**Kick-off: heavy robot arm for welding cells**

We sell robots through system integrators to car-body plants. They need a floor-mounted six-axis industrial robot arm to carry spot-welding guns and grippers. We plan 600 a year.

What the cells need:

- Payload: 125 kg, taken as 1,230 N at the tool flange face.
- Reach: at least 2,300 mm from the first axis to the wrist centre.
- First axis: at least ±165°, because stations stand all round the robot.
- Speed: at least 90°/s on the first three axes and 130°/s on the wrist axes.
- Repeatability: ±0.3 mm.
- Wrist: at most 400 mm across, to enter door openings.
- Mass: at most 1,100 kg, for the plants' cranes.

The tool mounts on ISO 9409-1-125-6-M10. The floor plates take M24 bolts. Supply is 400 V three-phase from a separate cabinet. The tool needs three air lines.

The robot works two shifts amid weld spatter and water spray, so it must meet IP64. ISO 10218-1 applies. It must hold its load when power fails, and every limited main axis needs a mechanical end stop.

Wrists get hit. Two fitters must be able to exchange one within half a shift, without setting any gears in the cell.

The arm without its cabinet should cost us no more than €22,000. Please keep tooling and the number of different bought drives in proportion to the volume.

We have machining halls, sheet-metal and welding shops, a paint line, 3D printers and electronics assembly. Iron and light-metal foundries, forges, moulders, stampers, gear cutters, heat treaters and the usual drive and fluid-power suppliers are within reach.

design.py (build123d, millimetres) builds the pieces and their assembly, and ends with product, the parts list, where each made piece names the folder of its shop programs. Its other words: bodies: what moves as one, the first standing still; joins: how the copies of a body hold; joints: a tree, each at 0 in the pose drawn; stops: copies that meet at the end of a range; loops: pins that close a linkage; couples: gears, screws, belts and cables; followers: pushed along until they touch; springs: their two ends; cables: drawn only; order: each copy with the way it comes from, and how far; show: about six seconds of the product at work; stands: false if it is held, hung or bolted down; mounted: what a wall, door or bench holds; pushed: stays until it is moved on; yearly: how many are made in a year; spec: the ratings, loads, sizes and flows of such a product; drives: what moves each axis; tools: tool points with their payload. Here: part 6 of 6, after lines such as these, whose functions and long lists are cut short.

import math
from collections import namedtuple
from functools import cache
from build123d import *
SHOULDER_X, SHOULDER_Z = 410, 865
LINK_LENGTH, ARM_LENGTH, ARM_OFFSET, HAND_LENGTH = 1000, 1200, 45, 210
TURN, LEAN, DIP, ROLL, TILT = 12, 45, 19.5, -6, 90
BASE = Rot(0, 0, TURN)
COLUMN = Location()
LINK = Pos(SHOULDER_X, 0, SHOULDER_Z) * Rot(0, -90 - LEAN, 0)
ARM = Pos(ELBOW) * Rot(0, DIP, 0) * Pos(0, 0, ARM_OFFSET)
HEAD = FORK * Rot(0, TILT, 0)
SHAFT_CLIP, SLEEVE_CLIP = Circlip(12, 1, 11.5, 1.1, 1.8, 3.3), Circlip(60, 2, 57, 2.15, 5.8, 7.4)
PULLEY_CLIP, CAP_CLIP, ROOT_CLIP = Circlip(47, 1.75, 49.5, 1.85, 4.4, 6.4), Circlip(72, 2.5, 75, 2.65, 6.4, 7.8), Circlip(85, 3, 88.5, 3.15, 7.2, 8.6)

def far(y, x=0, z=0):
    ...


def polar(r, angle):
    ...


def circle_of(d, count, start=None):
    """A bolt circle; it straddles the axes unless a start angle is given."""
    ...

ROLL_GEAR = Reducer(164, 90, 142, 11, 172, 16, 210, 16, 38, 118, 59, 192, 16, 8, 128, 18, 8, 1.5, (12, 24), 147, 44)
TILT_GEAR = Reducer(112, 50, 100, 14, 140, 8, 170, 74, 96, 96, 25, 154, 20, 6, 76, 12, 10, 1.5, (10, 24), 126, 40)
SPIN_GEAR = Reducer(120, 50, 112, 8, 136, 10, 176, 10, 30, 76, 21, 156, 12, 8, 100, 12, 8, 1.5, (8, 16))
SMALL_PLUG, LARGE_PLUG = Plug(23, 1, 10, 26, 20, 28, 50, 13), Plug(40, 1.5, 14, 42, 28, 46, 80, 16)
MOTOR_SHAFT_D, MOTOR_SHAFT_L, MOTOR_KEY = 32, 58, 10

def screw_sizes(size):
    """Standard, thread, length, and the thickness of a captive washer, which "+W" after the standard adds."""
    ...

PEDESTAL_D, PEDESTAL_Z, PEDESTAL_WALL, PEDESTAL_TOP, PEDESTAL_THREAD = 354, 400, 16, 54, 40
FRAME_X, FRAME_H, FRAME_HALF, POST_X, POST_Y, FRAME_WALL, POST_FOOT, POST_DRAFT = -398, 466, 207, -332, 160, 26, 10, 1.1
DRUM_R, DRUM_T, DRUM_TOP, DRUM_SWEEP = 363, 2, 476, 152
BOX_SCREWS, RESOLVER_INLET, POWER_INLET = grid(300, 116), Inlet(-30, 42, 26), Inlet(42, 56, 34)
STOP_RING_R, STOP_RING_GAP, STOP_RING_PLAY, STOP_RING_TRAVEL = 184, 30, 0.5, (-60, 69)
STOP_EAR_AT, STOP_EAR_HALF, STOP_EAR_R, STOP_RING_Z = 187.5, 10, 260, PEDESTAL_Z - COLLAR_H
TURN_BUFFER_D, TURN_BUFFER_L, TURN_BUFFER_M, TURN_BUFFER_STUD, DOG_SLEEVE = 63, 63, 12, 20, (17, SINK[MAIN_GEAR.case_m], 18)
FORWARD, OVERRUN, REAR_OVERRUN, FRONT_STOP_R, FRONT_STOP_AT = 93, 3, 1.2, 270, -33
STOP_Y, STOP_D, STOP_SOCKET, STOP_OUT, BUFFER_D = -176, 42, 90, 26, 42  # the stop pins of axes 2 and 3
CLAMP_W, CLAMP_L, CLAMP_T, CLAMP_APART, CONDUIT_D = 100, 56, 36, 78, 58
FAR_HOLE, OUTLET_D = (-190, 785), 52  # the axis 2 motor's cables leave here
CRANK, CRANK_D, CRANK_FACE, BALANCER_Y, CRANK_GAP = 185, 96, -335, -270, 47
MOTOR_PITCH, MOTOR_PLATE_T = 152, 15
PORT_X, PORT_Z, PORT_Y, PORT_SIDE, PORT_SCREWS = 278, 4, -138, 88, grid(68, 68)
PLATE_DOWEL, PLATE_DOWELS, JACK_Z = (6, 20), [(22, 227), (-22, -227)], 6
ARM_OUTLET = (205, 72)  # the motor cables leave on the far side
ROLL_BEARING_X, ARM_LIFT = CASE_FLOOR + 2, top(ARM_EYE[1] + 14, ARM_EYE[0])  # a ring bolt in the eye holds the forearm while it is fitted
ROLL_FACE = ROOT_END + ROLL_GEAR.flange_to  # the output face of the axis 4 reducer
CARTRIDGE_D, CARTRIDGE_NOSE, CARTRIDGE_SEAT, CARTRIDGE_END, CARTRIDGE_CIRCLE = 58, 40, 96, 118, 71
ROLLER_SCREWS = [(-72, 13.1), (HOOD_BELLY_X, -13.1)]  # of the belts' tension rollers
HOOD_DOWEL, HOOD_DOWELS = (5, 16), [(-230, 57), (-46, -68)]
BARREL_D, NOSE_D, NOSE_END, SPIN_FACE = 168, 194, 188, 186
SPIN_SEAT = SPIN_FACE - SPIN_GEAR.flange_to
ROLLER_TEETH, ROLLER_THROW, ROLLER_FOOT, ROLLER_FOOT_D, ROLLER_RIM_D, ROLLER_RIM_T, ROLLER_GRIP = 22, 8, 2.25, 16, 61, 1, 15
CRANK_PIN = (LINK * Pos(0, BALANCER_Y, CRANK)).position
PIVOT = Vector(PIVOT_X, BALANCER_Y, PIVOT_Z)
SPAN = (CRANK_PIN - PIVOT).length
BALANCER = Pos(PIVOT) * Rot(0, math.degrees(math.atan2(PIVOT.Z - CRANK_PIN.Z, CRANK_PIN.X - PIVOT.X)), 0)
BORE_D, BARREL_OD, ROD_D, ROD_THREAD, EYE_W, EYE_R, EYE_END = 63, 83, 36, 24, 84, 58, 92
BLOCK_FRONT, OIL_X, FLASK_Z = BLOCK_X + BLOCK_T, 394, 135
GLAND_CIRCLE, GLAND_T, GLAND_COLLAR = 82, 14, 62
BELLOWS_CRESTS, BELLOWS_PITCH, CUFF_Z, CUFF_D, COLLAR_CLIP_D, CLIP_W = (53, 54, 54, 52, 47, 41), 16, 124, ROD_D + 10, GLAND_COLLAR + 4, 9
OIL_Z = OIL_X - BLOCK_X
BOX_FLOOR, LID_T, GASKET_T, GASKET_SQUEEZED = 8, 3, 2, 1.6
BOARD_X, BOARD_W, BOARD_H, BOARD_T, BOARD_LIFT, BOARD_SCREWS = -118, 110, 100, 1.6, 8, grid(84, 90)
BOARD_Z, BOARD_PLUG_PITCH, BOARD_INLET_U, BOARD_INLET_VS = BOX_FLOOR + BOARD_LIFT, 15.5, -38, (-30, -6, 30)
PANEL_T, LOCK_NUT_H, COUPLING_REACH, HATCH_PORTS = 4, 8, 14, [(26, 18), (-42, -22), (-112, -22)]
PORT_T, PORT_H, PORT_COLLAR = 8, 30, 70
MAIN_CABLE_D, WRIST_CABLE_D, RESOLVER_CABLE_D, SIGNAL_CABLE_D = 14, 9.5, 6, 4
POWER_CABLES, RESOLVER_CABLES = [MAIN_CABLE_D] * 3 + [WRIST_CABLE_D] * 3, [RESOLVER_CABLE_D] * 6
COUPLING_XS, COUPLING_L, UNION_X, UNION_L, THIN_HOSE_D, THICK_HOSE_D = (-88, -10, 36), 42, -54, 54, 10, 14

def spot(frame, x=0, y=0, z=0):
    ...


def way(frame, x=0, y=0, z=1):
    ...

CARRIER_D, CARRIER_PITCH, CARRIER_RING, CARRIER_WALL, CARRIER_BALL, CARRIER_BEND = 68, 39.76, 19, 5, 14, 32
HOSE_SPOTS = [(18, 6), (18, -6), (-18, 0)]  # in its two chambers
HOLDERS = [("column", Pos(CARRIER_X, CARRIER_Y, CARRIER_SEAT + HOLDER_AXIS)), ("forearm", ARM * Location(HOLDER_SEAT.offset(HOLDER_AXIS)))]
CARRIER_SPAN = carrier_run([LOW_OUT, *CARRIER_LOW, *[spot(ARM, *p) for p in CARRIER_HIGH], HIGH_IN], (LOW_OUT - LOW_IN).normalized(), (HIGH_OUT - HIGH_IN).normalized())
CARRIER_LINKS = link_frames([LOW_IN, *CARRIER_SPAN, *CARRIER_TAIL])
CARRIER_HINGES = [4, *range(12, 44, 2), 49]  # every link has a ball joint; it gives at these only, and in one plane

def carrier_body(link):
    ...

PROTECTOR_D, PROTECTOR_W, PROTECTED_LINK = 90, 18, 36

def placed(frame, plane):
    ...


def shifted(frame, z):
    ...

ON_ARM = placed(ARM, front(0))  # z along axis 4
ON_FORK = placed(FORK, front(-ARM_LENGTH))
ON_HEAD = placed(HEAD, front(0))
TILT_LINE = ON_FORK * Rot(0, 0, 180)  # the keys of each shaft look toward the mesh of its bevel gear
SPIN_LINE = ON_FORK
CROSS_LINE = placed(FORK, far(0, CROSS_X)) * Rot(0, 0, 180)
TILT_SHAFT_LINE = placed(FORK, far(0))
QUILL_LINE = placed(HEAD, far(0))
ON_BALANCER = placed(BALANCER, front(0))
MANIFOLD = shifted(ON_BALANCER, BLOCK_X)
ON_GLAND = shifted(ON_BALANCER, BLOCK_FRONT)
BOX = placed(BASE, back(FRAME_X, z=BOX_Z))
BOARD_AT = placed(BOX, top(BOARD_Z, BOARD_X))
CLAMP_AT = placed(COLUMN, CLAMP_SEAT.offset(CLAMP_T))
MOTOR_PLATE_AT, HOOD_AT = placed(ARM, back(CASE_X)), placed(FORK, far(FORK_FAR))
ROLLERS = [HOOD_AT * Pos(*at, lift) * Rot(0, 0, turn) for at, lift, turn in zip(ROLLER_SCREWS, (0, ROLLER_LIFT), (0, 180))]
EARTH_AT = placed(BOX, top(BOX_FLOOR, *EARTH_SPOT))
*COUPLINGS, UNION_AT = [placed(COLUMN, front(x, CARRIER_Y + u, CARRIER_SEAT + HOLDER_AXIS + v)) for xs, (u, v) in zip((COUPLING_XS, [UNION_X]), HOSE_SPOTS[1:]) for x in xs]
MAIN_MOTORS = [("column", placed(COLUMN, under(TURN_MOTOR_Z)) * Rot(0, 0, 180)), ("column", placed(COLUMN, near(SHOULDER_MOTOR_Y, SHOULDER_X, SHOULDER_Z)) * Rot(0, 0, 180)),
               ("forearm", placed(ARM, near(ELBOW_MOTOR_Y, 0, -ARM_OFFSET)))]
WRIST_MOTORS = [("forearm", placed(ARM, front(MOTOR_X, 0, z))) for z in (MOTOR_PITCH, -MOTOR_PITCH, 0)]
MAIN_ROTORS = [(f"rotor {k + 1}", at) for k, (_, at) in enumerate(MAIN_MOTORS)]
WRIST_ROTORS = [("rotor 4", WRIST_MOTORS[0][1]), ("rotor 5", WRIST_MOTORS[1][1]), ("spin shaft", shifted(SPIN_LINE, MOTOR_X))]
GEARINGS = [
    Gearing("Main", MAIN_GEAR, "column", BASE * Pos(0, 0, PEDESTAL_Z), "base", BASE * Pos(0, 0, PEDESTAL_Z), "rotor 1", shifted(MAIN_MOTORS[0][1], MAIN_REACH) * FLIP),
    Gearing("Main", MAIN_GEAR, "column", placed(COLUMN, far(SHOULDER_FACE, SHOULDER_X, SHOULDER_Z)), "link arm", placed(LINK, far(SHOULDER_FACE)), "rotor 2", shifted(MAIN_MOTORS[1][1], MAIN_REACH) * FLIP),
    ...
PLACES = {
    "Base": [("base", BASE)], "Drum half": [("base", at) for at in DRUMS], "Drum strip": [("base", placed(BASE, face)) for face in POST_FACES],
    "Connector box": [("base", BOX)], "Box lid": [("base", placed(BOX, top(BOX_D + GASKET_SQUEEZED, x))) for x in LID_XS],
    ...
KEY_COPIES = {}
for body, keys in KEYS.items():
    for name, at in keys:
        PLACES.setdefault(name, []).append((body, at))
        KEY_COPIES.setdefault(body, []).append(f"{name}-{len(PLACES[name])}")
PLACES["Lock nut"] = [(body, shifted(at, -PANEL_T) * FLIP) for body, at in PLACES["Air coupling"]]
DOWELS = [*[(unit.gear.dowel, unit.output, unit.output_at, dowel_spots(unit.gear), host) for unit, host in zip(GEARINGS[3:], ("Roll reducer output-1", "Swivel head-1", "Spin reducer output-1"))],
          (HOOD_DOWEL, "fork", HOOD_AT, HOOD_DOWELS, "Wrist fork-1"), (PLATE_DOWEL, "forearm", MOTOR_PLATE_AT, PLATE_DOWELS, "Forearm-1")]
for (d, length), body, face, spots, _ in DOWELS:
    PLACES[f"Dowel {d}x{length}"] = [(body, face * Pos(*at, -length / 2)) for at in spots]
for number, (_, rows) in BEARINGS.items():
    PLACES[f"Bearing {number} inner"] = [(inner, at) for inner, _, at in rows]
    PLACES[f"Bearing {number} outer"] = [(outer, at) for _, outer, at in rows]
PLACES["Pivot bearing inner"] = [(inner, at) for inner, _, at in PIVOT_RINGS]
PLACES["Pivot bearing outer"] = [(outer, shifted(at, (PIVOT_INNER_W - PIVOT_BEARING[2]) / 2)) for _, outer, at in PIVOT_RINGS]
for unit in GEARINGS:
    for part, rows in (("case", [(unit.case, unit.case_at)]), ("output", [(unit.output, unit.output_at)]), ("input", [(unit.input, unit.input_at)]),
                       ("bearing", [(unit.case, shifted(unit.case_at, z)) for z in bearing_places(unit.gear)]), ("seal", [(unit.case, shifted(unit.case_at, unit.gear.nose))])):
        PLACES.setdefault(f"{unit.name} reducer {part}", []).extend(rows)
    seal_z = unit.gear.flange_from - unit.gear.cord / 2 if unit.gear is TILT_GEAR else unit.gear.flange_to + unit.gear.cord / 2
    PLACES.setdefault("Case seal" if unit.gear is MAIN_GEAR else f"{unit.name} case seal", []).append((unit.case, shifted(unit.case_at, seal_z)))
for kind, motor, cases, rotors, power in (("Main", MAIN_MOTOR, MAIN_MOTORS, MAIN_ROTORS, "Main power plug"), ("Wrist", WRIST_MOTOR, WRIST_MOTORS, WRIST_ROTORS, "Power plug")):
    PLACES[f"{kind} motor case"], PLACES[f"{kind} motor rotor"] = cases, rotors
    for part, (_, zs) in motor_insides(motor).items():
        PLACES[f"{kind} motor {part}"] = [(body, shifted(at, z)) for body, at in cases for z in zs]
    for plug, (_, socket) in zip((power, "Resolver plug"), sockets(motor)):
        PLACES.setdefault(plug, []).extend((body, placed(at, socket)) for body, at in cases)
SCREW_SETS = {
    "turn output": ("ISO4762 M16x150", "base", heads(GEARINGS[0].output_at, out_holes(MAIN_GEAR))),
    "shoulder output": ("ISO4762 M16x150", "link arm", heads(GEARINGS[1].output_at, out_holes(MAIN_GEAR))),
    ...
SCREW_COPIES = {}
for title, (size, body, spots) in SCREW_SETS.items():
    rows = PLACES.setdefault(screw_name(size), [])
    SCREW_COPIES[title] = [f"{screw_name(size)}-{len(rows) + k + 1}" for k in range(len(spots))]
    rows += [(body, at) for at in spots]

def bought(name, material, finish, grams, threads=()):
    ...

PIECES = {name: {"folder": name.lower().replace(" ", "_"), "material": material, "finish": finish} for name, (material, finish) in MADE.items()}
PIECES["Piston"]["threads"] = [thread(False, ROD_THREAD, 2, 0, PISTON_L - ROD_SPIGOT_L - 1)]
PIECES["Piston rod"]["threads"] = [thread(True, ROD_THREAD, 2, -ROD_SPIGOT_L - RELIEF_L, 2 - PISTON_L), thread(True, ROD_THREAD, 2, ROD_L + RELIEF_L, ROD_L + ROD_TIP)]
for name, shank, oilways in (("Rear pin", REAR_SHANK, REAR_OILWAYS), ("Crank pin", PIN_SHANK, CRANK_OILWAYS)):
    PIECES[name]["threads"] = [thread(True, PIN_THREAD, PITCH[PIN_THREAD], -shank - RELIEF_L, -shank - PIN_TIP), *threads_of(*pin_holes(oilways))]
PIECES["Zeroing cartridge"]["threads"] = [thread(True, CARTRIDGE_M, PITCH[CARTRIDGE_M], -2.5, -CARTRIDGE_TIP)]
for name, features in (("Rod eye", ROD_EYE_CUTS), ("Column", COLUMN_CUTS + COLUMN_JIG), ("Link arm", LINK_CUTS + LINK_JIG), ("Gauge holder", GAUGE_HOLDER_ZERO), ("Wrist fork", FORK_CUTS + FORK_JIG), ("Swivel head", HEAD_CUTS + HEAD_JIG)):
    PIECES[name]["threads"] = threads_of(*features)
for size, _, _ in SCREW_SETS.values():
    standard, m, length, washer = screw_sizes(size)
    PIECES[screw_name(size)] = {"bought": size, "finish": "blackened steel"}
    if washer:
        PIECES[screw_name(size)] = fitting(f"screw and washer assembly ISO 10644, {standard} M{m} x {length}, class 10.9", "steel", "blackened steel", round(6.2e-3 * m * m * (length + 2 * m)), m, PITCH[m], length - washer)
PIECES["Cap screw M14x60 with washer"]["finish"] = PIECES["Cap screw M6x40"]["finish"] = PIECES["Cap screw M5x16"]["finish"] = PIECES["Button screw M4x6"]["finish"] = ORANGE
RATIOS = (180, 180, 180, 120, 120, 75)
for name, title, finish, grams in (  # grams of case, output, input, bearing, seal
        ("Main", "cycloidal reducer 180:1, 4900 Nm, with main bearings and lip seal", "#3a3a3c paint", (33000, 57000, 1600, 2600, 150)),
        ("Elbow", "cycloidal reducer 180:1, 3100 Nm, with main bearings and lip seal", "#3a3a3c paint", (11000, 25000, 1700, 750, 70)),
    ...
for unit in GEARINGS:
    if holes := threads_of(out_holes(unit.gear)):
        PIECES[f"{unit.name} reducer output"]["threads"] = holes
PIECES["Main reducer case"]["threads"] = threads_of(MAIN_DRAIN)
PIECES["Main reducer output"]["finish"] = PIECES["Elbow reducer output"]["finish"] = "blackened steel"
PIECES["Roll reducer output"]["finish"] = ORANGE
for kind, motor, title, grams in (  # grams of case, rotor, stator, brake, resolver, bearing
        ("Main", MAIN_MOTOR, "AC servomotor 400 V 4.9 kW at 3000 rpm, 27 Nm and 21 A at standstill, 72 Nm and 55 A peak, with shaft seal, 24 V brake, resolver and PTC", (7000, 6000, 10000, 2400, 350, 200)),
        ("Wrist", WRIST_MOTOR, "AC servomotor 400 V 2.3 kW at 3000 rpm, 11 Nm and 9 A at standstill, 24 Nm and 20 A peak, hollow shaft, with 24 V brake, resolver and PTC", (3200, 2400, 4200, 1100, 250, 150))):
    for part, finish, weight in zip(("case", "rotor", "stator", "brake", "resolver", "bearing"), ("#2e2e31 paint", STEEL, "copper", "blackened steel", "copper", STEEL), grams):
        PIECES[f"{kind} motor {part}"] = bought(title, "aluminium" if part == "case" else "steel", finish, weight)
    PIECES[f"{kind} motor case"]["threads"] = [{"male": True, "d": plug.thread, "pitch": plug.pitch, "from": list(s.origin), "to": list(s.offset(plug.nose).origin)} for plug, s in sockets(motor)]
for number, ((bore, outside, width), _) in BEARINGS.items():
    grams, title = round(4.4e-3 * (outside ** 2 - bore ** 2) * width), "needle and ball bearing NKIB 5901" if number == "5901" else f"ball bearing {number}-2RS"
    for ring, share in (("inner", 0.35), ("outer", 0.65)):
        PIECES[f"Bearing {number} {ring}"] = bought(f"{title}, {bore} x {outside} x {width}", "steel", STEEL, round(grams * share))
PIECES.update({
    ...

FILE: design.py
    "Carrier clamp": bought("half of a clamp for a 68 mm cable carrier", "PA6-GF30", "black plastic", 90),
    "Protector": bought("protector clip for a 68 mm cable carrier, a hinged ring with a snap lock", "PA6", "black plastic", 50),
    "Carrier link": bought("three-dimensional cable carrier, 68 mm, with ball-jointed links", "PA6", "black plastic", 40)})


def names(piece, *numbers):
    return [f"{piece}-{k}" for k in numbers or range(1, len(PLACES[piece]) + 1)]


def bearing(number, *ks):
    return names(f"Bearing {number} inner", *ks) + names(f"Bearing {number} outer", *ks)


def plugs(axis):
    return [f"Main power plug-{axis}" if axis <= 3 else f"Power plug-{axis - 3}", f"Resolver plug-{axis}"]


def key(body, k=0):
    return [KEY_COPIES[body][k]]


def reducer(axis):
    name = GEARINGS[axis - 1].name
    k = axis if name == "Main" else 1
    return [f"{name} reducer {part}-{k}" for part in ("case", "output", "input", "seal")] + names(f"{name} reducer bearing", *([2 * k - 1, 2 * k] if name == "Main" else []))


def servo(axis):
    kind, k = ("Main", axis) if axis <= 3 else ("Wrist", axis - 3)
    return [f"{kind} motor {part}-{k}" for part in ("case", "rotor", "stator", "brake", "resolver")] + names(f"{kind} motor bearing", 2 * k - 1, 2 * k)


def row_of(copy):
    piece, _, k = copy.rpartition("-")
    return PLACES[piece][int(k) - 1]


def place_of(copy):
    return row_of(copy)[1]


BODIES = {"base": []}
for piece, rows in PLACES.items():
    for k, (body, _) in enumerate(rows):
        BODIES.setdefault(body, []).append(f"{piece}-{k + 1}")


# ---------------------------------------------------------------- joints
def hinge(name, on, moves, frame, travel=None):
    return {"name": name, "type": "hinge", "on": on, "moves": moves, "at": frame.position, "axis": way(frame), **({"range": travel} if travel else {})}


def span_at(lean):
    """The counterbalance's length with the link arm leaning back by that angle."""
    return (spot(Pos(SHOULDER_X, 0, SHOULDER_Z) * Rot(0, -90 - lean, 0), 0, BALANCER_Y, CRANK) - PIVOT).length


def free_swing(link):
    """How far a link of the carrier swings on the one before it."""
    free = [a for a in range(-90, 91) if way(Rot(0, a, 0) * CARRIER_LINKS[link]).get_angle(way(CARRIER_LINKS[link - 1])) < CARRIER_BEND]
    return [min(free), max(free)]


# The controller limits every range. Beyond it lie hard stops: the buffered trailing ring of axis 1, buffered pins at both ends of axes 2 and 3, and bumpers at both ends of axis 5.
ELBOW_TRAVEL, UNFOLDED = 268, {"axis 2": 42, "axis 3": -48}
JOINTS = [
    {**hinge("axis 1", "base", "column", Pos(0, 0, PEDESTAL_Z), [TURN - 185, TURN + 185]), "after": UNFOLDED},
    hinge("axis 2", "column", "link arm", GEARINGS[1].case_at, [0, LEAN + FORWARD]),
    hinge("axis 3", "link arm", "forearm", GEARINGS[2].case_at, [-ELBOW_TRAVEL, 0]),
    {**hinge("axis 4", "forearm", "fork", shifted(ON_ARM, ROLL_FACE), [-350 - ROLL, 350 - ROLL]), "after": UNFOLDED},
    hinge("axis 5", "fork", "head", TILT_SHAFT_LINE, [-120 - TILT, 120 - TILT]),
    hinge("axis 6", "head", "flange", shifted(ON_HEAD, SPIN_FACE), [-350, 350]),
    *[hinge(rotor, body, rotor, at) for (body, at), (rotor, _) in zip(MAIN_MOTORS + WRIST_MOTORS[:2], MAIN_ROTORS + WRIST_ROTORS)],
    hinge("stop ring", "base", "stop ring", Pos(0, 0, STOP_RING_Z), list(STOP_RING_TRAVEL)),
    hinge("roll tube", "forearm", "roll tube", shifted(ON_ARM, ROLL_BEARING_X)),
    hinge("tilt tube", "fork", "tilt tube", shifted(ON_FORK, ROLL_FACE)),
    hinge("spin shaft", "fork", "spin shaft", shifted(ON_FORK, ROLL_FACE)),
    hinge("cross shaft", "fork", "cross shaft", CROSS_LINE),
    hinge("tilt shaft", "fork", "tilt shaft", TILT_SHAFT_LINE),
    hinge("cross quill", "fork", "cross quill", shifted(CROSS_LINE, CARTRIDGE_SEAT)),
    hinge("head quill", "head", "head quill", shifted(QUILL_LINE, CARTRIDGE_SEAT)),
    hinge("spin input", "head", "spin input", shifted(ON_HEAD, SPIN_SEAT)),
    *[{**hinge(carrier_body(k), carrier_body(k - 1), carrier_body(k), Pos(CARRIER_SPAN[k - 1]) * Rot(-90, 0, 0), free_swing(k)), "limp": True} for k in CARRIER_HINGES[:-1]],
    hinge("cylinder", "column", "cylinder", placed(BALANCER, far(0)), [-24, 1]),
    {"name": "rod", "type": "slide", "on": "cylinder", "moves": "rod", "at": ON_GLAND.position, "axis": way(ON_BALANCER), "range": [math.floor(span_at(4.5) - SPAN), math.ceil(span_at(-FORWARD) - SPAN)]}]


def through_unit(follows, axis, sign):
    _, output, given = reducer(axis)[:3]
    return {"follows": follows, "drive": f"axis {axis}", "ratio": sign * RATIOS[axis - 1], "between": [given, output], "unit": True}


# Each couple of the wrist holds with the axes before it at rest; the turn that these add to motors 5 and 6, which the controller takes out, is left out
COUPLES = [
    through_unit("rotor 1", 1, -1), through_unit("rotor 2", 2, 1), through_unit("rotor 3", 3, -1), through_unit("roll tube", 4, -1), through_unit("tilt shaft", 5, -1), through_unit("spin input", 6, -1),
    {"follows": "rotor 4", "drive": "roll tube", "between": ["Motor pulley-1", "Roll pulley-1"], "belt": "Motor belt-1"},
    {"follows": "cross shaft", "drive": "tilt shaft", "between": ["Cross pulley-1", "Cross pulley-2"], "belt": "Wrist belt-1"},
    {"follows": "tilt tube", "drive": "cross shaft", "ratio": -1, "between": ["Large bevel pinion-1", "Large bevel wheel-1"]},
    {"follows": "rotor 5", "drive": "tilt tube", "between": ["Motor pulley-2", "Tilt pulley-1"], "belt": "Motor belt-2"},
    {"follows": "head quill", "drive": "spin input", "ratio": -1, "between": ["Small bevel wheel-2", "Small bevel pinion-2"]},
    {"follows": "cross quill", "drive": "head quill", "between": ["Quill pulley-1", "Quill pulley-2"], "belt": "Wrist belt-2"},
    {"follows": "spin shaft", "drive": "cross quill", "ratio": 1, "between": ["Small bevel pinion-1", "Small bevel wheel-1"]}]

DRIVES = [{"joint": f"axis {axis}", "by": [servo(axis)[2], servo(axis)[1]], "rated": rated, "peak": peak, "speed": speed, "brake": True, **({"with": "axis 4"} if axis > 4 else {})}
          for axis, rated, peak, speed in ((1, 4100, 11000, 100), (2, 4100, 11000, 100), (3, 3100, 7800, 100), (4, 980, 2400, 150), (5, 780, 1950, 150), (6, 410, 1020, 240))]

PRESSED = [  # pulleys, gears and pinions on their keyed shafts, pins, and bearing rings and lip seals in their seats
    ("Roll pulley-1", "Roll tube-1"), ("Tilt pulley-1", "Tilt tube-1"), ("Cross pulley-1", "Cross shaft-1"), ("Cross pulley-2", "Tilt shaft-1"), *zip(names("Quill pulley"), names("Quill")),
    *zip(names("Wrist motor rotor"), names("Motor stub")), *zip(names("Motor pulley"), names("Motor stub")), *[(reducer(axis)[2], servo(axis)[1]) for axis in (1, 2, 3)],
    ("Roll reducer input-1", "Roll sleeve-1"), ("Tilt reducer input-1", "Tilt shaft-1"),
    ("Large bevel pinion-1", "Tilt sleeve-1"), ("Large bevel wheel-1", "Cross shaft-1"), *zip(names("Small bevel pinion"), ("Spin sleeve-1", "Spin reducer input-1")), *zip(names("Small bevel wheel"), names("Quill")),
    ("Spin stub-1", "Spin shaft-1"), ("Spring pin-1", "Spin shaft-1"), ("Spring pin-1", "Spin stub-1"), *[(pin, "Column-1") for pin in names("Stop pin")], ("Elbow stop pin-1", "Forearm-1"),
    *[(copy, host) for (d, length), *_, host in DOWELS for copy in names(f"Dowel {d}x{length}")], *[(sleeve, "Stop dog-1") for sleeve in names("Dowel sleeve")],
    *[pair for number, k, *seats in (  # an outer ring that has no seat here slides
        ("6009", 1, "Roll tube-1", "Forearm-1"), ("6009", 2, "Roll tube-1"), ("6906", 1, "Tilt tube-1", "Roll pulley-1"), ("6706", 1, "Tilt tube-1"), ("6701", 1, "Spin stub-1", "Steady ring-1"),
        ("6912", 1, "Roll sleeve-1", "Wrist root-1"), ("6811", 1, "Roll sleeve-1"), ("6006", 1, "Tilt sleeve-1", "Roll reducer output-1"), ("6807", 1, "Tilt sleeve-1"), ("5901", 1, "Spin sleeve-1", "Tilt sleeve-1"), ("6704", 1, "Spin sleeve-1"),
        ("6203", 1, "Cross shaft-1"), ("6201", 1, "Cross shaft-1"), ("6201", 2, "Tilt shaft-1"), ("6001", 1, "Tilt shaft-1"),
        ("6817", 1, "Bearing cartridge-2", "Wrist fork-1"), *[("6005", k, f"Quill-{(k + 1) // 2}", f"Bearing cartridge-{(k + 1) // 2}") for k in (1, 2, 3, 4)])
      for pair in zip(bearing(number, k), seats)],
    ("End cover-1", "Wrist fork-1"), ("Elbow shaft seal-1", "Forearm-1"), ("Roll shaft seal-1", "Wrist root-1"), *zip(names("Quill seal"), names("Quill")),
    *zip(names("Pivot bearing outer"), ("Rear eye-1", "Rear eye-1", "Rod eye-1"))]
JOINS = [[*pair, "press"] for pair in PRESSED] + [
    ["Cylinder barrel-1", "Rear eye-1", "weld"], ["Cylinder barrel-1", "Manifold-1", "weld"],  # MAG fillet welds, all round
    ["Bore seal-1", "Gland-1", "press"], ["Spigot seal-1", "Piston rod-1", "press"], ["Bellows-1", "Gland-1", "press"], ["Bellows cuff-1", "Piston rod-1", "press"],  # rubber, stretched on
    *[[*pair, "press"] for pair in zip(names("Buffer"), names("Stop pin"))], ["Elbow buffer-1", "Elbow stop pin-1", "press"], ["Collar clip-1", "Bellows-1", "clamp"], ["Cuff clip-1", "Bellows cuff-1", "clamp"],
    *[[f"{kind} cable insert-1", wall, "press"] for kind in ("Power", "Resolver") for wall in ("Connector box-1", "Base-1")], ["Grommet-1", "Column-1", "press"], ["Grommet-2", "Forearm-1", "press"],  # rubber, squeezed in
    ["Steady ring-1", "Tilt tube-1", "press"],
    *[[*names("Carrier link", k, k + 1), "linked"] for k in range(1, len(CARRIER_LINKS)) if k not in CARRIER_HINGES],  # a ball snapped into a socket
    *[[link, half, "clamp"] for link, half in zip(names("Carrier link", 1, len(CARRIER_SPAN) + 1), names("Carrier clamp", 2, 4))], ["Protector-1", *names("Carrier link", PROTECTED_LINK + 1), "clamp"]]


# ---------------------------------------------------------------- order of assembly
def put(copies, travel, sign=1, axis=(0, 0, 1), frame=None):
    """A straight move along an axis of the first copy, or of the frame."""
    return {"put": copies, "from": way(frame or place_of(copies[0]), *axis) * sign, "travel": travel}


def screw_in(title, travel=0):
    size, _, spots = SCREW_SETS[title]
    travel = travel or screw_sizes(size)[2] + 30
    if all((way(at) - way(spots[0])).length < 1e-6 for at in spots):
        return [put(SCREW_COPIES[title], travel)]
    return [put([copy], travel) for copy in SCREW_COPIES[title]]


def each(copies, travel):
    return [put([copy], travel) for copy in copies]


def lay_key(body, k=0):
    return put(key(body, k), 5, axis=(1, 0, 0))

def geared(axis):
    """A reducer without its input, which comes in on the motor or the shaft."""
    return [copy for copy in reducer(axis) if "input" not in copy]


def main_steps(axis, travel, sign):
    return [{"group": f"reducer {axis}", "steps": [{"put": geared(axis)}, put([f"Taper plug-{axis}"], 20), put([f"Output seal-{axis}", f"Pilot seal-{axis}"], 10, -1)]}, put([f"@reducer {axis}"], travel, sign, frame=GEARINGS[axis - 1].case_at)]


def dowel_step(size, sign=1):
    return put(names("Dowel {}x{}".format(*size)), size[1], sign)


def pinion_steps(axis):
    """The pinion is warmed to 120 degrees, so that no force goes through the motor's bearings."""
    return [put([reducer(axis)[2]], MOTOR_SHAFT_L, -1)]


def coupling_steps(title, plate, *numbers):
    return [{"group": title, "steps": [{"put": [plate]}, put(names("Air coupling", *numbers), 20), put(names("Lock nut", *numbers), 20)]}, put([f"@{title}"], 30, frame=place_of(plate)), *screw_in(title)]


def stop_steps(k):
    pin, buffer = (names("Stop pin") + names("Elbow stop pin"))[k - 1], (names("Buffer") + names("Elbow buffer"))[k - 1]
    return [put([pin], STOP_SOCKET + 5), put([buffer], STOP_OUT + 5), *screw_in(f"buffer {k}")]


def clip_step(clip, k=1):
    """Sprung into its groove with pliers."""
    return {"put": [f"Circlip {clip.d}-{k}"], "in_place": "opened"}


def motor_steps(axis, travel, *on_shaft):
    unit = [{"group": f"motor {axis}", "steps": [{"put": servo(axis)}, *on_shaft]}, put([f"@motor {axis}"], travel, -1, frame=place_of(servo(axis)[0]))] if on_shaft else [put(servo(axis), travel, -1)]
    return [*unit, *screw_in(f"motor {axis}"), put(plugs(axis), 20) if axis > 1 else {"put": plugs(axis), "path": [[0, 0, -20], [-50, 0, 0], [0, 0, 240]]}]


def quill_steps(k, body):
    line = place_of(f"Quill-{k}")
    return [{"group": body, "steps": [{"put": [f"Bearing cartridge-{k}"]}, put(bearing("6005", 2 * k - 1), 20, -1), put([f"Quill-{k}"], 110), put(bearing("6005", 2 * k), 45), put([f"Quill spacer-{k}"], 25, -1),
                                      lay_key(body), put([f"Small bevel wheel-{k}"], 22, -1), put([f"Quill seal-{k}"], 10, -1)]},
            put([f"@{body}"], 130, frame=line)]


def pulley_steps(axis):
    """The stub gets its pulley first. Its shank is chilled in dry ice, so that no force goes through the motor's bearings."""
    k, body = axis - 3, f"rotor {axis}"
    spacer = [put(["Pulley spacer-1"], 55)] if axis == 4 else []
    return [{"group": f"pulley {axis}", "steps": [{"put": [f"Motor stub-{k}"]}, *spacer, lay_key(body, 1), put([f"Motor pulley-{k}"], 55), lay_key(body)]}, put([f"@pulley {axis}"], 45, frame=WRIST_MOTORS[k - 1][1])]


def roller_steps(k):
    """It goes into the middle of the belt's loop, and then sideways against one run."""
    at = ROLLERS[k - 1]
    return [{"put": [f"Tension roller-{k}"], "path": [way(at, 0, ROLLER_THROW - ROLLER_SCREWS[0][1], 0), way(at, 0, 0, 70)]}, *screw_in(f"roller {k}")]


def holder_steps(k):
    return [put(names("Carrier clamp", 2 * k - 1), 60, -1), put(names("Carrier clamp", 2 * k), 60), *screw_in(f"{HOLDERS[k - 1][0]} holder")]


def outward(copy):
    return way(ON_ARM, *(ON_ARM.inverse() * place_of(copy)).position.to_tuple()[:2], 0).normalized()


TURN_BOLT_PATHS = [{"put": [copy for copy in SCREW_COPIES["turn case"] if side * (BASE.inverse() * place_of(copy)).position.Y > 0], "path": [[0, 0, -170], way(BASE, 0, side * 500, 0)]} for side in (1, -1)]
DOG_PATHS = [{"group": "dog", "steps": [{"put": ["Stop dog-1"]}, put(names("Dowel sleeve"), 20, -1), *each(names("Turn buffer"), 25)]},
             {"put": ["@dog"], "path": [[0, 0, -DOG_SLEEVE[2] / 2 - 0.5], way(BASE, 300, 0, 0)]}, *screw_in("dog", 160)]
NECK_BOLT_PATHS = [{"put": [copy], "path": [way(place_of(copy)) * 44, outward(copy) * 40]} for copy in SCREW_COPIES["neck"]]
WRIST_STEPS = [
    {"put": ["Wrist neck-1"]}, put(["Wrist root-1"], 40), *screw_in("root"), put(["Roll shaft seal-1"], 160),
    {"group": "roll sleeve", "steps": [{"put": ["Roll sleeve-1"]}, put(bearing("6912"), 60, -1), clip_step(SLEEVE_CLIP), lay_key("roll tube", 1)]},
    put(["@roll sleeve"], 180, frame=ON_ARM), clip_step(ROOT_CLIP), put(["Roll reducer input-1"], 110, -1), clip_step(SLEEVE_CLIP, 2), put(bearing("6811"), 20),
    put(["Roll case seal-1"], 20, -1), put(geared(4), 180, -1), *screw_in("roll case"), put(["Gauge holder-1"], 30), *screw_in("gauge holder"), dowel_step(ROLL_GEAR.dowel, -1), *each(names("Taper plug", 5, 6), 15),
    {"group": "tilt sleeve", "steps": [{"put": ["Tilt sleeve-1"]}, put(bearing("6807"), 20, -1), {"group": "spin sleeve", "steps": [{"put": ["Spin sleeve-1"]}, put(bearing("6704"), 20, -1)]},
                                       put(["@spin sleeve"], 220, -1, frame=SPIN_LINE), put(bearing("5901"), 45)]},
    put(["@tilt sleeve"], 190, frame=TILT_LINE), put(bearing("6006"), 60), put(["Tube spacer-1"], 45), lay_key("tilt tube", 1), put(["Large bevel pinion-1"], 45, -1),
    put(["Stub spacer-1"], 30), {"put": key("spin shaft", 1), "path": [way(SPIN_LINE, 4, 0, 0), way(SPIN_LINE, 0, 0, 30)]}, put(["Small bevel pinion-1"], 25, -1),
    put(["Wrist fork-1"], 80, axis=(1, 0, 0)), *screw_in("fork", 420), *each(names("Taper plug", 7, 8, 9) + names("Bumper"), 15),
    *quill_steps(1, "cross quill"), *screw_in("cross cartridge"),
    {"group": "cross shaft", "steps": [{"put": ["Cross shaft-1"]}, lay_key("cross shaft"), put(["Large bevel wheel-1"], 50), put(["Cross spacer-1"], 25, -1), put(bearing("6203"), 20, -1)]},
    put(["@cross shaft"], 300, -1, frame=CROSS_LINE), put(["Bearing cap-1"], 60), put(["Cap shim-1"], 25), clip_step(CAP_CLIP), put(["End cover-1"], 15),
    {"group": "head", "steps": [{"put": ["Swivel head-1"]}, put(["Spin case seal-1"], 50, -1),
                                {"group": "spin gear", "steps": [{"put": reducer(6)}, lay_key("spin input"), put(["Small bevel pinion-2"], 25, -1), dowel_step(SPIN_GEAR.dowel, -1)]},
                                put(["@spin gear"], 190, frame=ON_HEAD), *screw_in("spin case"), put(["Tool flange-1"], 25), *screw_in("tool flange"), *screw_in("nose pad"),
                                put(names("Dowel {}x{}".format(*TILT_GEAR.dowel)), 60), *each(names("Taper plug", 10, 11), 15)]},
    put(["@head"], 200, frame=ON_HEAD), put(["Tilt case seal-1"], 40), put(geared(5), 120), *screw_in("tilt output", 130),
    *quill_steps(2, "head quill"), *screw_in("head cartridge"), put(bearing("6817"), 50),
    {"group": "tilt shaft", "steps": [{"put": ["Tilt shaft-1"]}, lay_key("tilt shaft"), put(["Tilt reducer input-1"], 60), put(bearing("6001"), 20, -1)]},
    put(["@tilt shaft"], 360, -1, frame=TILT_SHAFT_LINE), put(["Tilt lid-1"], 20), *screw_in("tilt lid"),
    lay_key("cross quill", 1), lay_key("head quill", 1), put(names("Quill pulley"), 70), put(["Wrist belt-2"], 70), *roller_steps(1),
    lay_key("cross shaft", 1), lay_key("tilt shaft", 1), put(names("Cross pulley"), 45), put(["Wrist belt-1"], 45), put(names("Belt spacer"), 25), dowel_step(HOOD_DOWEL), put(["Belt hood-1"], 80), *screw_in("hood"),
    put(bearing("6201", 1), 20), put(bearing("6201", 2), 20), clip_step(SHAFT_CLIP), put(["Roller spacer-1"], 80), *roller_steps(2),
    put(["Hood ring-1", "Wave spring-1"], 10), put(["Hood cover-1"], 20), *screw_in("hood cover"), *each(names("Zeroing cartridge", 4, 5, 6), 20)]
ORDER = [
    {"put": ["Base-1"]}, put(["Stop ring-1"], 100), *main_steps(1, 200, 1), *screw_in("turn output"), put(["Case seal-1"], 100), put(["Column-1"], 300), *TURN_BOLT_PATHS, *DOG_PATHS,
    put(["Motor seal-1"], 360, -1), *motor_steps(1, 560, *pinion_steps(1)),
    put(["Case seal-2"], 100, -1), *main_steps(2, 260, -1), *screw_in("shoulder case"), *stop_steps(1), *stop_steps(2), *holder_steps(1), put(["Link arm-1"], 330, -1, (0, 1, 0)), *screw_in("shoulder output"),
    put(["Flange seal-1"], 20), put(["Motor flange-1"], 60), *screw_in("motor flange"), put(["Motor seal-2"], 20, -1), *motor_steps(2, 230, *pinion_steps(2)), *each(names("Oil plug", 1, 2, 3, 4), 20), put(["Grommet-1"], 20),
    {"group": "forearm", "steps": [
        {"put": ["Forearm-1"]}, put(["Elbow shaft seal-1"], 120), put(["Elbow case seal-1"], 50, -1), put(geared(3), 300, -1), *screw_in("elbow case"), *motor_steps(3, 300, *pinion_steps(3)),
        *each(names("Taper plug", 3, 4), 15),
        {"group": "roll tube", "steps": [{"put": ["Roll tube-1"]}, put(bearing("6009", 1), 50, -1), lay_key("roll tube")]},
        put(["@roll tube"], 820, -1, frame=ON_ARM), *screw_in("retainer", 80), put(bearing("6009", 2), 230), put(["Roll pulley-1"], 80, -1), put(["Motor belt-1"], 90, -1),
        {"group": "tilt tube", "steps": [{"put": ["Tilt tube-1"]}, put(bearing("6706"), 60)]}, put(["@tilt tube"], 820, frame=ON_ARM), put(bearing("6906"), 50, -1), clip_step(PULLEY_CLIP),
        {"put": key("tilt tube"), "path": [way(TILT_LINE, 4, 0, 0), way(TILT_LINE, 0, 0, -40)]}, put(["Tilt pulley-1"], 40), put(["Motor belt-2"], 60, -1),
        {"group": "spin shaft", "steps": [{"put": ["Spin stub-1"]}, put(bearing("6701"), 45, -1), put(["Steady ring-1"], 45, -1), put(["Spin shaft-1"], 40, -1), put(["Spring pin-1"], 25)]},
        put(["@spin shaft"], 900, -1, frame=SPIN_LINE), lay_key("spin shaft"),
        dowel_step(PLATE_DOWEL), {"group": "motor plate", "steps": [{"put": ["Motor plate-1"]}, put(names("Motor slide"), 20, -1)]}, put(["@motor plate"], 70, frame=MOTOR_PLATE_AT), *screw_in("motor plate"), *screw_in("jacks", 120),
        *motor_steps(4, 90, *pulley_steps(4)), *motor_steps(5, 90, *pulley_steps(5)), *motor_steps(6, 60),
        {"group": "wrist", "steps": WRIST_STEPS}, put(["@wrist"], 280, frame=ON_ARM), *NECK_BOLT_PATHS,
        *holder_steps(2), put(["Conduit flange-1"], 20), *screw_in("conduit flange"), *stop_steps(3), put(["Grommet-2"], 20), put(["Cable guard-1"], 20, -1), *screw_in("guard")]},
    put(["@forearm"], 250, axis=(0, 1, 0), frame=ARM), *screw_in("elbow output"),
    {"group": "counterbalance", "steps": [
        {"put": ["Cylinder barrel-1"]}, put(["Rear eye-1"], 20, -1, frame=ON_BALANCER), put(["Manifold-1"], 20),
        {"group": "rod", "steps": [{"put": ["Piston rod-1"]}, put(["Spigot seal-1"], 50, -1), put(["Piston-1"], 60, -1), put(["Piston seal-1"], 30, -1), {"put": names("Piston guide"), "in_place": "wound"}]},
        put(["@rod"], 290, frame=ON_BALANCER),
        {"group": "gland", "steps": [{"put": ["Gland-1"]}, put(["Bore seal-1"], 25, -1), put(["Rod seal-1"], 30, -1), put(["Wiper-1"], 15), {"put": names("Rod guide"), "in_place": "wound"}]}, put(["@gland"], 240, frame=ON_BALANCER),
        *screw_in("gland"), put(["Bellows-1", "Bellows cuff-1"], 200), {"put": ["Collar clip-1", "Cuff clip-1"], "in_place": "opened"}, put(["Rod eye-1"], 40, frame=ON_BALANCER),
        put(["Pivot bearing inner-1", "Pivot bearing outer-1"], 50, -1), put(["Pivot bearing inner-2", "Pivot bearing outer-2"], 50), put(["Pivot bearing inner-3", "Pivot bearing outer-3"], 50),
        *each(["Accumulator-1", "Gauge-1", "Charging valve-1", *names("Test coupling"), "Oil plug-5"], 20), put(["Guard hoop-1"], 130, axis=(0, 0, 1)), *screw_in("hoop foot"), *screw_in("hoop leg")]},
    {"put": ["@counterbalance"], "path": [way(BALANCER, -110, 0, -5), Vector(0, -300, 0)]}, *each(["Rear pin-1", "Crank pin-1"], 190), *each(names("Grease nipple"), 15),
    *coupling_steps("hatch", "Column hatch-1", 4, 5, 6), put([*names("Hose coupling"), "Hose union-1"], 40, frame=COLUMN),
    put(["Conduit clamp-1"], 60, -1), put(["Conduit clamp-2"], 60), *screw_in("clamp"),
    put(["Link plate-1"], 20), *screw_in("link plate"), put(names("Carrier bracket"), 20), *screw_in("brackets"), *each(names("Zeroing cartridge", 1, 2, 3), 20),
    *coupling_steps("panel", "Base panel-1", 1, 2, 3), put(["Connector box-1"], 30), *screw_in("box"), put(names("Board spacer"), 90), put(["Resolver board-1"], 90), *screw_in("board", 90),
    put(names("Signal socket"), 20), put(["Power socket-1"], 40), *screw_in("power socket"), put(["Wrist power socket-1"], 30), *screw_in("wrist power socket"),
    put(["Power cable insert-1", "Resolver cable insert-1", "Earth lug-1"], 100), *screw_in("earth"), put(names("Lid gasket"), 20), put(names("Box lid"), 20), *screw_in("lids"),
    *each(names("Drum strip"), 20), *screw_in("drum strips"),
    *[step for k in (1, 2) for step in (put([f"Drum half-{k}"], 400, axis=(*polar(1, DRUM_SWEEP / 2), 0)), *screw_in(f"drum {k}"))],
    *[{"put": names("Carrier link")[first::2], "in_place": "threaded"} for first in (0, 1)], {"put": ["Protector-1"], "in_place": "opened"}]


# ---------------------------------------------------------------- cables
# The control cabinet stands apart: it holds the six servo drivers, the brake outputs and the two-channel stop circuit.
# Rails:     drivers' 600 V DC link, from 3 x 400 V, 32 A, with a braking resistor; 24 V 8 A for the brakes; 24 V 0.5 A for the resolver board, which makes its own 5 V and 3.3 V.
# Motors:    axes 1 to 3, 1.3 Nm/A: 21 A for good at standstill and 55 A at peak, each from a driver for 32 A and 64 A at peak, over the 70 A Han socket, its own 4 x 4 mm2 cable and an M40 plug;
#            axes 4 to 6, 1.2 Nm/A: 9 A and 20 A, each from a driver for 16 A and 32 A at peak, over the 40 A Han socket, its own 4 x 1.5 mm2 cable and an M23 plug. The fourth core earths motor and casting.
# Brakes:    24 V, 1.3 A (axes 1 to 3) and 0.8 A (axes 4 to 6), released by the brake outputs over a pair in each motor cable; without current they hold.
# Resolvers: each, with its motor's PTC, over four shielded pairs to J1 to J6 of the resolver board.
# Board:     24 V and the RS-422 link over signal socket 1 (J7), the zeroing probe over socket 2 (J8), the tool's signals over socket 3 (J9).
#            It samples all six resolvers at the same instant, 8,000 times a second, and sends their angles at 4 Mbit/s, in 40 us.
# Stop:      the stop button, guard and enabling switches drop both drive contactors in the cabinet and take the current off the brakes.
# Earth:     the Han sockets' earths go to a screw of their own in the connector box, which lies on the base's bare machined face.
# The harness is strapped to the castings every 200 mm, and the straps are not drawn
LOOP_R, LOOP_LOW, LOOP_HIGH, LOOP_BEND = 300, 190, 385, 58  # the loop of axis 1 in the drum; its bend rolls about half as far as the column turns


def stops(body, frame, *points):
    return [(body, spot(frame, *point)) for point in points]


def headings(route):
    chords = [(b - a).normalized() for (_, a), (_, b) in zip(route, route[1:])]
    return [(a + b).normalized() for a, b in zip(chords[:1] + chords, chords + chords[-1:])]


def beside(route, across, up):
    """The same way for one cable of a bundle."""
    side, shifted_route = Vector(0, 1, 0), []
    for (body, at), along in zip(route, headings(route)):
        side = (side - along * side.dot(along)).normalized()
        shifted_route.append((body, at + side * across + along.cross(side) * up))
    return shifted_route


def cable(d, finish, route):
    return {"d": d, "finish": finish, "through": [[body, at, along] for (body, at), along in zip(route, headings(route))]}


def drum_loop(last):
    """Down, round the pedestal, up in a bend and back to the angle where it rises into the column."""
    rise = (LOOP_HIGH - LOOP_LOW) / 2
    return (stops("base", COLUMN, (*polar(320, 186), 290), (*polar(300, 172), 215), *[(*polar(LOOP_R, a), LOOP_LOW) for a in (150, 120, 90, LOOP_BEND)], (*polar(LOOP_R, LOOP_BEND - 20), LOOP_LOW + rise))
            + stops("column", COLUMN, *[(*polar(LOOP_R, a), LOOP_HIGH) for a in range(LOOP_BEND, last, 32)]))


CONDUIT_FOOT = stops("column", CLAMP_AT, (0, -CLAMP_L / 2, 0), (0, CLAMP_L / 2, 0)) + stops("column", COLUMN, (322, -288, 684), (358, -294, 752))
CONDUIT_ARM = stops("link arm", LINK, (40, -295, -30), (160, -282, -40), (330, -272, -25), (600, -268, 15), (780, -280, 32), (879, -290, 45), (940, -290, 28), (976, -290, -22), (974, -292, -80))
CONDUIT_ELBOW = stops("forearm", ARM, (151, -285, 60), (223, -255, 30), (265, -205, 8), (PORT_X, PORT_Y - PORT_H, PORT_Z), (PORT_X, PORT_Y, PORT_Z))
TO_COLUMN = drum_loop(160) + stops("column", COLUMN, (-288, 40, 440), (-292, 10, 520), (-285, 10, 590))
TO_FOREARM = (drum_loop(290) + stops("column", COLUMN, (165, -268, 410), (208, -262, 470), (226, -270, 520)) + CONDUIT_FOOT + CONDUIT_ARM + CONDUIT_ELBOW
              + stops("forearm", ARM, (PORT_X, -110, PORT_Z), (268, -62, 36), (240, 0, 64), (ARM_OUTLET[0], 70, ARM_OUTLET[1]), (ARM_OUTLET[0], 112, ARM_OUTLET[1])))
BRANCHES = [  # from the end of the bundle to each motor
    stops("column", COLUMN, (-235, 0, 655), (-160, 0, 680)),
    stops("column", COLUMN, (-245, 30, 710), (FAR_HOLE[0] - 8, 85, FAR_HOLE[1] - 4), (FAR_HOLE[0], 135, FAR_HOLE[1]), (-130, 195, 795), (60, 200, 835), (170, 165, SHOULDER_Z), (240, 172, SHOULDER_Z)),
    stops("forearm", ARM, (190, 160, 50), (150, 190, -20)),
    stops("forearm", ARM, (150, 160, 90), (0, 150, 115), (-130, 100, MOTOR_PITCH - 5)),
    stops("forearm", ARM, (150, 165, 80), (-30, 160, 85), (-125, 140, 40), (-140, 115, -70), (-165, 92, 15 - MOTOR_PITCH)),
    stops("forearm", ARM, (150, 155, 100), (-20, 140, 100), (-115, 115, 60), (-170, 90, 12))]
CABLES = [cable(CONDUIT_D, "black rubber", CONDUIT_FOOT + CONDUIT_ARM + CONDUIT_ELBOW),
          *[cable(5, "#8aa832 plastic", stops("base", EARTH_AT, (19, 0, 3), (34, 0, 6)) + stops("base", at, (u, -8, -32), (u, -8, -20))) for at, u in ((place_of("Power socket-1"), -46), (place_of("Wrist power socket-1"), 46))]]
for k, branch in enumerate(BRANCHES):
    trunk, count, n = (TO_COLUMN, 2, k) if k < 2 else (TO_FOREARM, 4, k - 2)
    power = stops("base", place_of("Power socket-1" if k < 3 else "Wrist power socket-1"), *[(22 * (k % 3 - 1), 0, z) for z in (-20, -26)])
    signal = stops("base", BOARD_AT, *[(BOARD_W / 2 + x, BOARD_PLUG_PITCH * (k - 2.5), 4) for x in (0, 6)])
    for plug, size, d, finish, inlet, start, reach, turn in zip(plugs(k + 1), (LARGE_PLUG if k < 3 else SMALL_PLUG, SMALL_PLUG), (POWER_CABLES[k], RESOLVER_CABLES[k]), ("orange rubber", "green rubber"),
                                                                (POWER_INLET, RESOLVER_INLET), (power, signal), (8.5, 14.5), (0, 180)):
        u, v, _ = Vector(inlet.x, 0) + Vector(circle_of(inlet.circle, 6, 0)[k])
        box = start + stops("base", BOX, (u, v, BOX_FLOOR + 12), (u, v, 0), (u, v, -FRAME_WALL), (u, v + 25, -FRAME_WALL - 40))
        lead = beside(trunk, *polar(reach, (360 * n + turn) / count)) + beside(branch, 0, 2 * (reach - 11.5))
        CABLES.append(cable(d, finish, box + lead + stops(*row_of(plug), *[(0, 0, size.length + z) for z in (30, 0, -7)])))

for (_, at), v in zip(PLACES["Signal socket"], BOARD_INLET_VS):
    CABLES.append(cable(SIGNAL_CABLE_D, "grey rubber", stops("base", at, (0, 0, -8), (0, 0, -14)) + stops("base", BOARD_AT, (BOARD_INLET_U, v, BOARD_T + 12), (BOARD_INLET_U, v, BOARD_T + 6))))

# Three air lines for the tool: from the base's panel through the loop to the column's hatch, and from there along the carrier
# They end open at the carrier's free end, where a tool takes them
CURL_X, CURL_Z, CURL_R = -108, 668, 35
CURL = [(CURL_X + polar(CURL_R, a)[0], -284 - a / 15, CURL_Z + polar(CURL_R, a)[1]) for a in range(-90, 211, 60)]
AIR_LINES = [(THIN_HOSE_D, "#4f8fd0 plastic", [(-172, -272, 640), *CURL, (-85, -304, 621), (0, -307, 604), (70, -307, 597)]),
             (THIN_HOSE_D, "dark grey rubber", [(-225, -290, 596), spot(COUPLINGS[0], z=-40), *[spot(at, z=COUPLING_L / 2) for at in COUPLINGS]]),
             (THICK_HOSE_D, "light grey plastic", [(-290, -318, 580), (-170, -343, 572), *[spot(UNION_AT, z=z) for z in (-20, 0, UNION_L, UNION_L + 20)]])]
for k, ((d, finish, bow), (u, v)) in enumerate(zip(AIR_LINES, HOSE_SPOTS)):
    (_, inlet), (_, outlet) = PLACES["Air coupling"][k], PLACES["Air coupling"][k + 3]
    feed = beside(TO_COLUMN[1:], *polar(24, 120 * k + 30))
    CABLES.append(cable(THIN_HOSE_D, finish, stops("base", inlet, (0, 0, -COUPLING_REACH), (0, 0, -50)) + feed + stops("column", outlet, (0, 50, -120), (0, 0, -50), (0, 0, -COUPLING_REACH))))
    along = [stop for n, at in enumerate(CARRIER_LINKS) for stop in stops(carrier_body(n), at, (u, v, 0))]
    CABLES.append(cable(d, finish, stops("column", outlet, (0, 0, 36), (0, 0, 48)) + stops("column", COLUMN, *bow) + along))
# The air supply's hose lies on the foot ring
CABLES.append(cable(18, "black rubber", stops("base", PLACES["Air coupling"][0][1], (0, 0, 36), (0, 0, 50)) + stops("base", BASE, (-490, -130, 130), *[(*polar(r, a), z) for r, a, z in ((482, 208, 80), (455, 218, 50), (415, 226, 38), (370, 230, 38))])))


RAISED, REACHING = {**UNFOLDED, "axis 5": -14}, {"axis 2": 78, "axis 3": -57, "axis 5": -40}

product = {
    "name": "Six-axis industrial robot, 125 kg, long arm",
    "yearly": 600,
    "pieces": PIECES, "bodies": BODIES, "joins": JOINS, "joints": JOINTS, "couples": COUPLES, "drives": DRIVES, "order": ORDER, "cables": CABLES,
    "followers": [{"joint": "stop ring", "between": ["Stop ring-1", *names("Turn buffer")], "pushed": True}],
    "stops": [{"joint": "stop ring", "at": end, "between": ["Stop ring-1", "Base-1"]} for end in STOP_RING_TRAVEL],
    "loops": [{"between": ["rod", "link arm"], "at": CRANK_PIN, "axis": [0, 1, 0]}, {"between": [carrier_body(CARRIER_HINGES[-2]), "forearm"], "at": CARRIER_SPAN[CARRIER_HINGES[-1] - 1], "axis": [0, 1, 0], "type": "ball"}],
    "springs": [{"copy": "Bellows-1", "from": ["cylinder", spot(ON_GLAND, z=GLAND_T + 1)], "to": ["rod", spot(ON_GLAND, z=CUFF_Z)]}],  # it only stretches with the rod, and pulls with next to nothing
    "tools": [{"on": "Tool flange-1", "at": spot(HEAD, HAND_LENGTH), "payload_kg": 125}],
    "stands": False, "mounted": ["Base-1"],
    "show": [{"move": RAISED, "seconds": 0.9},
             {"move": {"axis 1": -30, **REACHING}, "seconds": 0.9},
             {"move": {"axis 1": 60, **RAISED, "axis 4": 90, "axis 5": -125, "axis 6": 120}, "seconds": 1.2},
             {"move": {"axis 1": 160, **REACHING, "axis 4": 0, "axis 6": -120}, "seconds": 1.2},
             {"move": {"axis 1": 60, **RAISED, "axis 6": 0}, "seconds": 1.1},
             {"move": {"axis 1": 0, "axis 2": 0, "axis 3": 0, "axis 5": 0}, "seconds": 1}],
    "spec": {"grams": 975000, "volts": 400, "ip": 64, "mates": [["Tool flange-1", "PCD 125"]],
             "loads": [{"on": "Tool flange-1", "newtons": 1230, "way": [0, 0, -1], "at": spot(HEAD, HAND_LENGTH)}, {"in": "Cylinder barrel-1", "bar": 180}],
             "flows": [{"of": "oil", "bar": 180, "in": spot(MANIFOLD, 0, FLASK_Z, OIL_Z), "out": spot(MANIFOLD, 0, (BORE_D + ROD_D) / 4, -40), "bore": 8}]}}
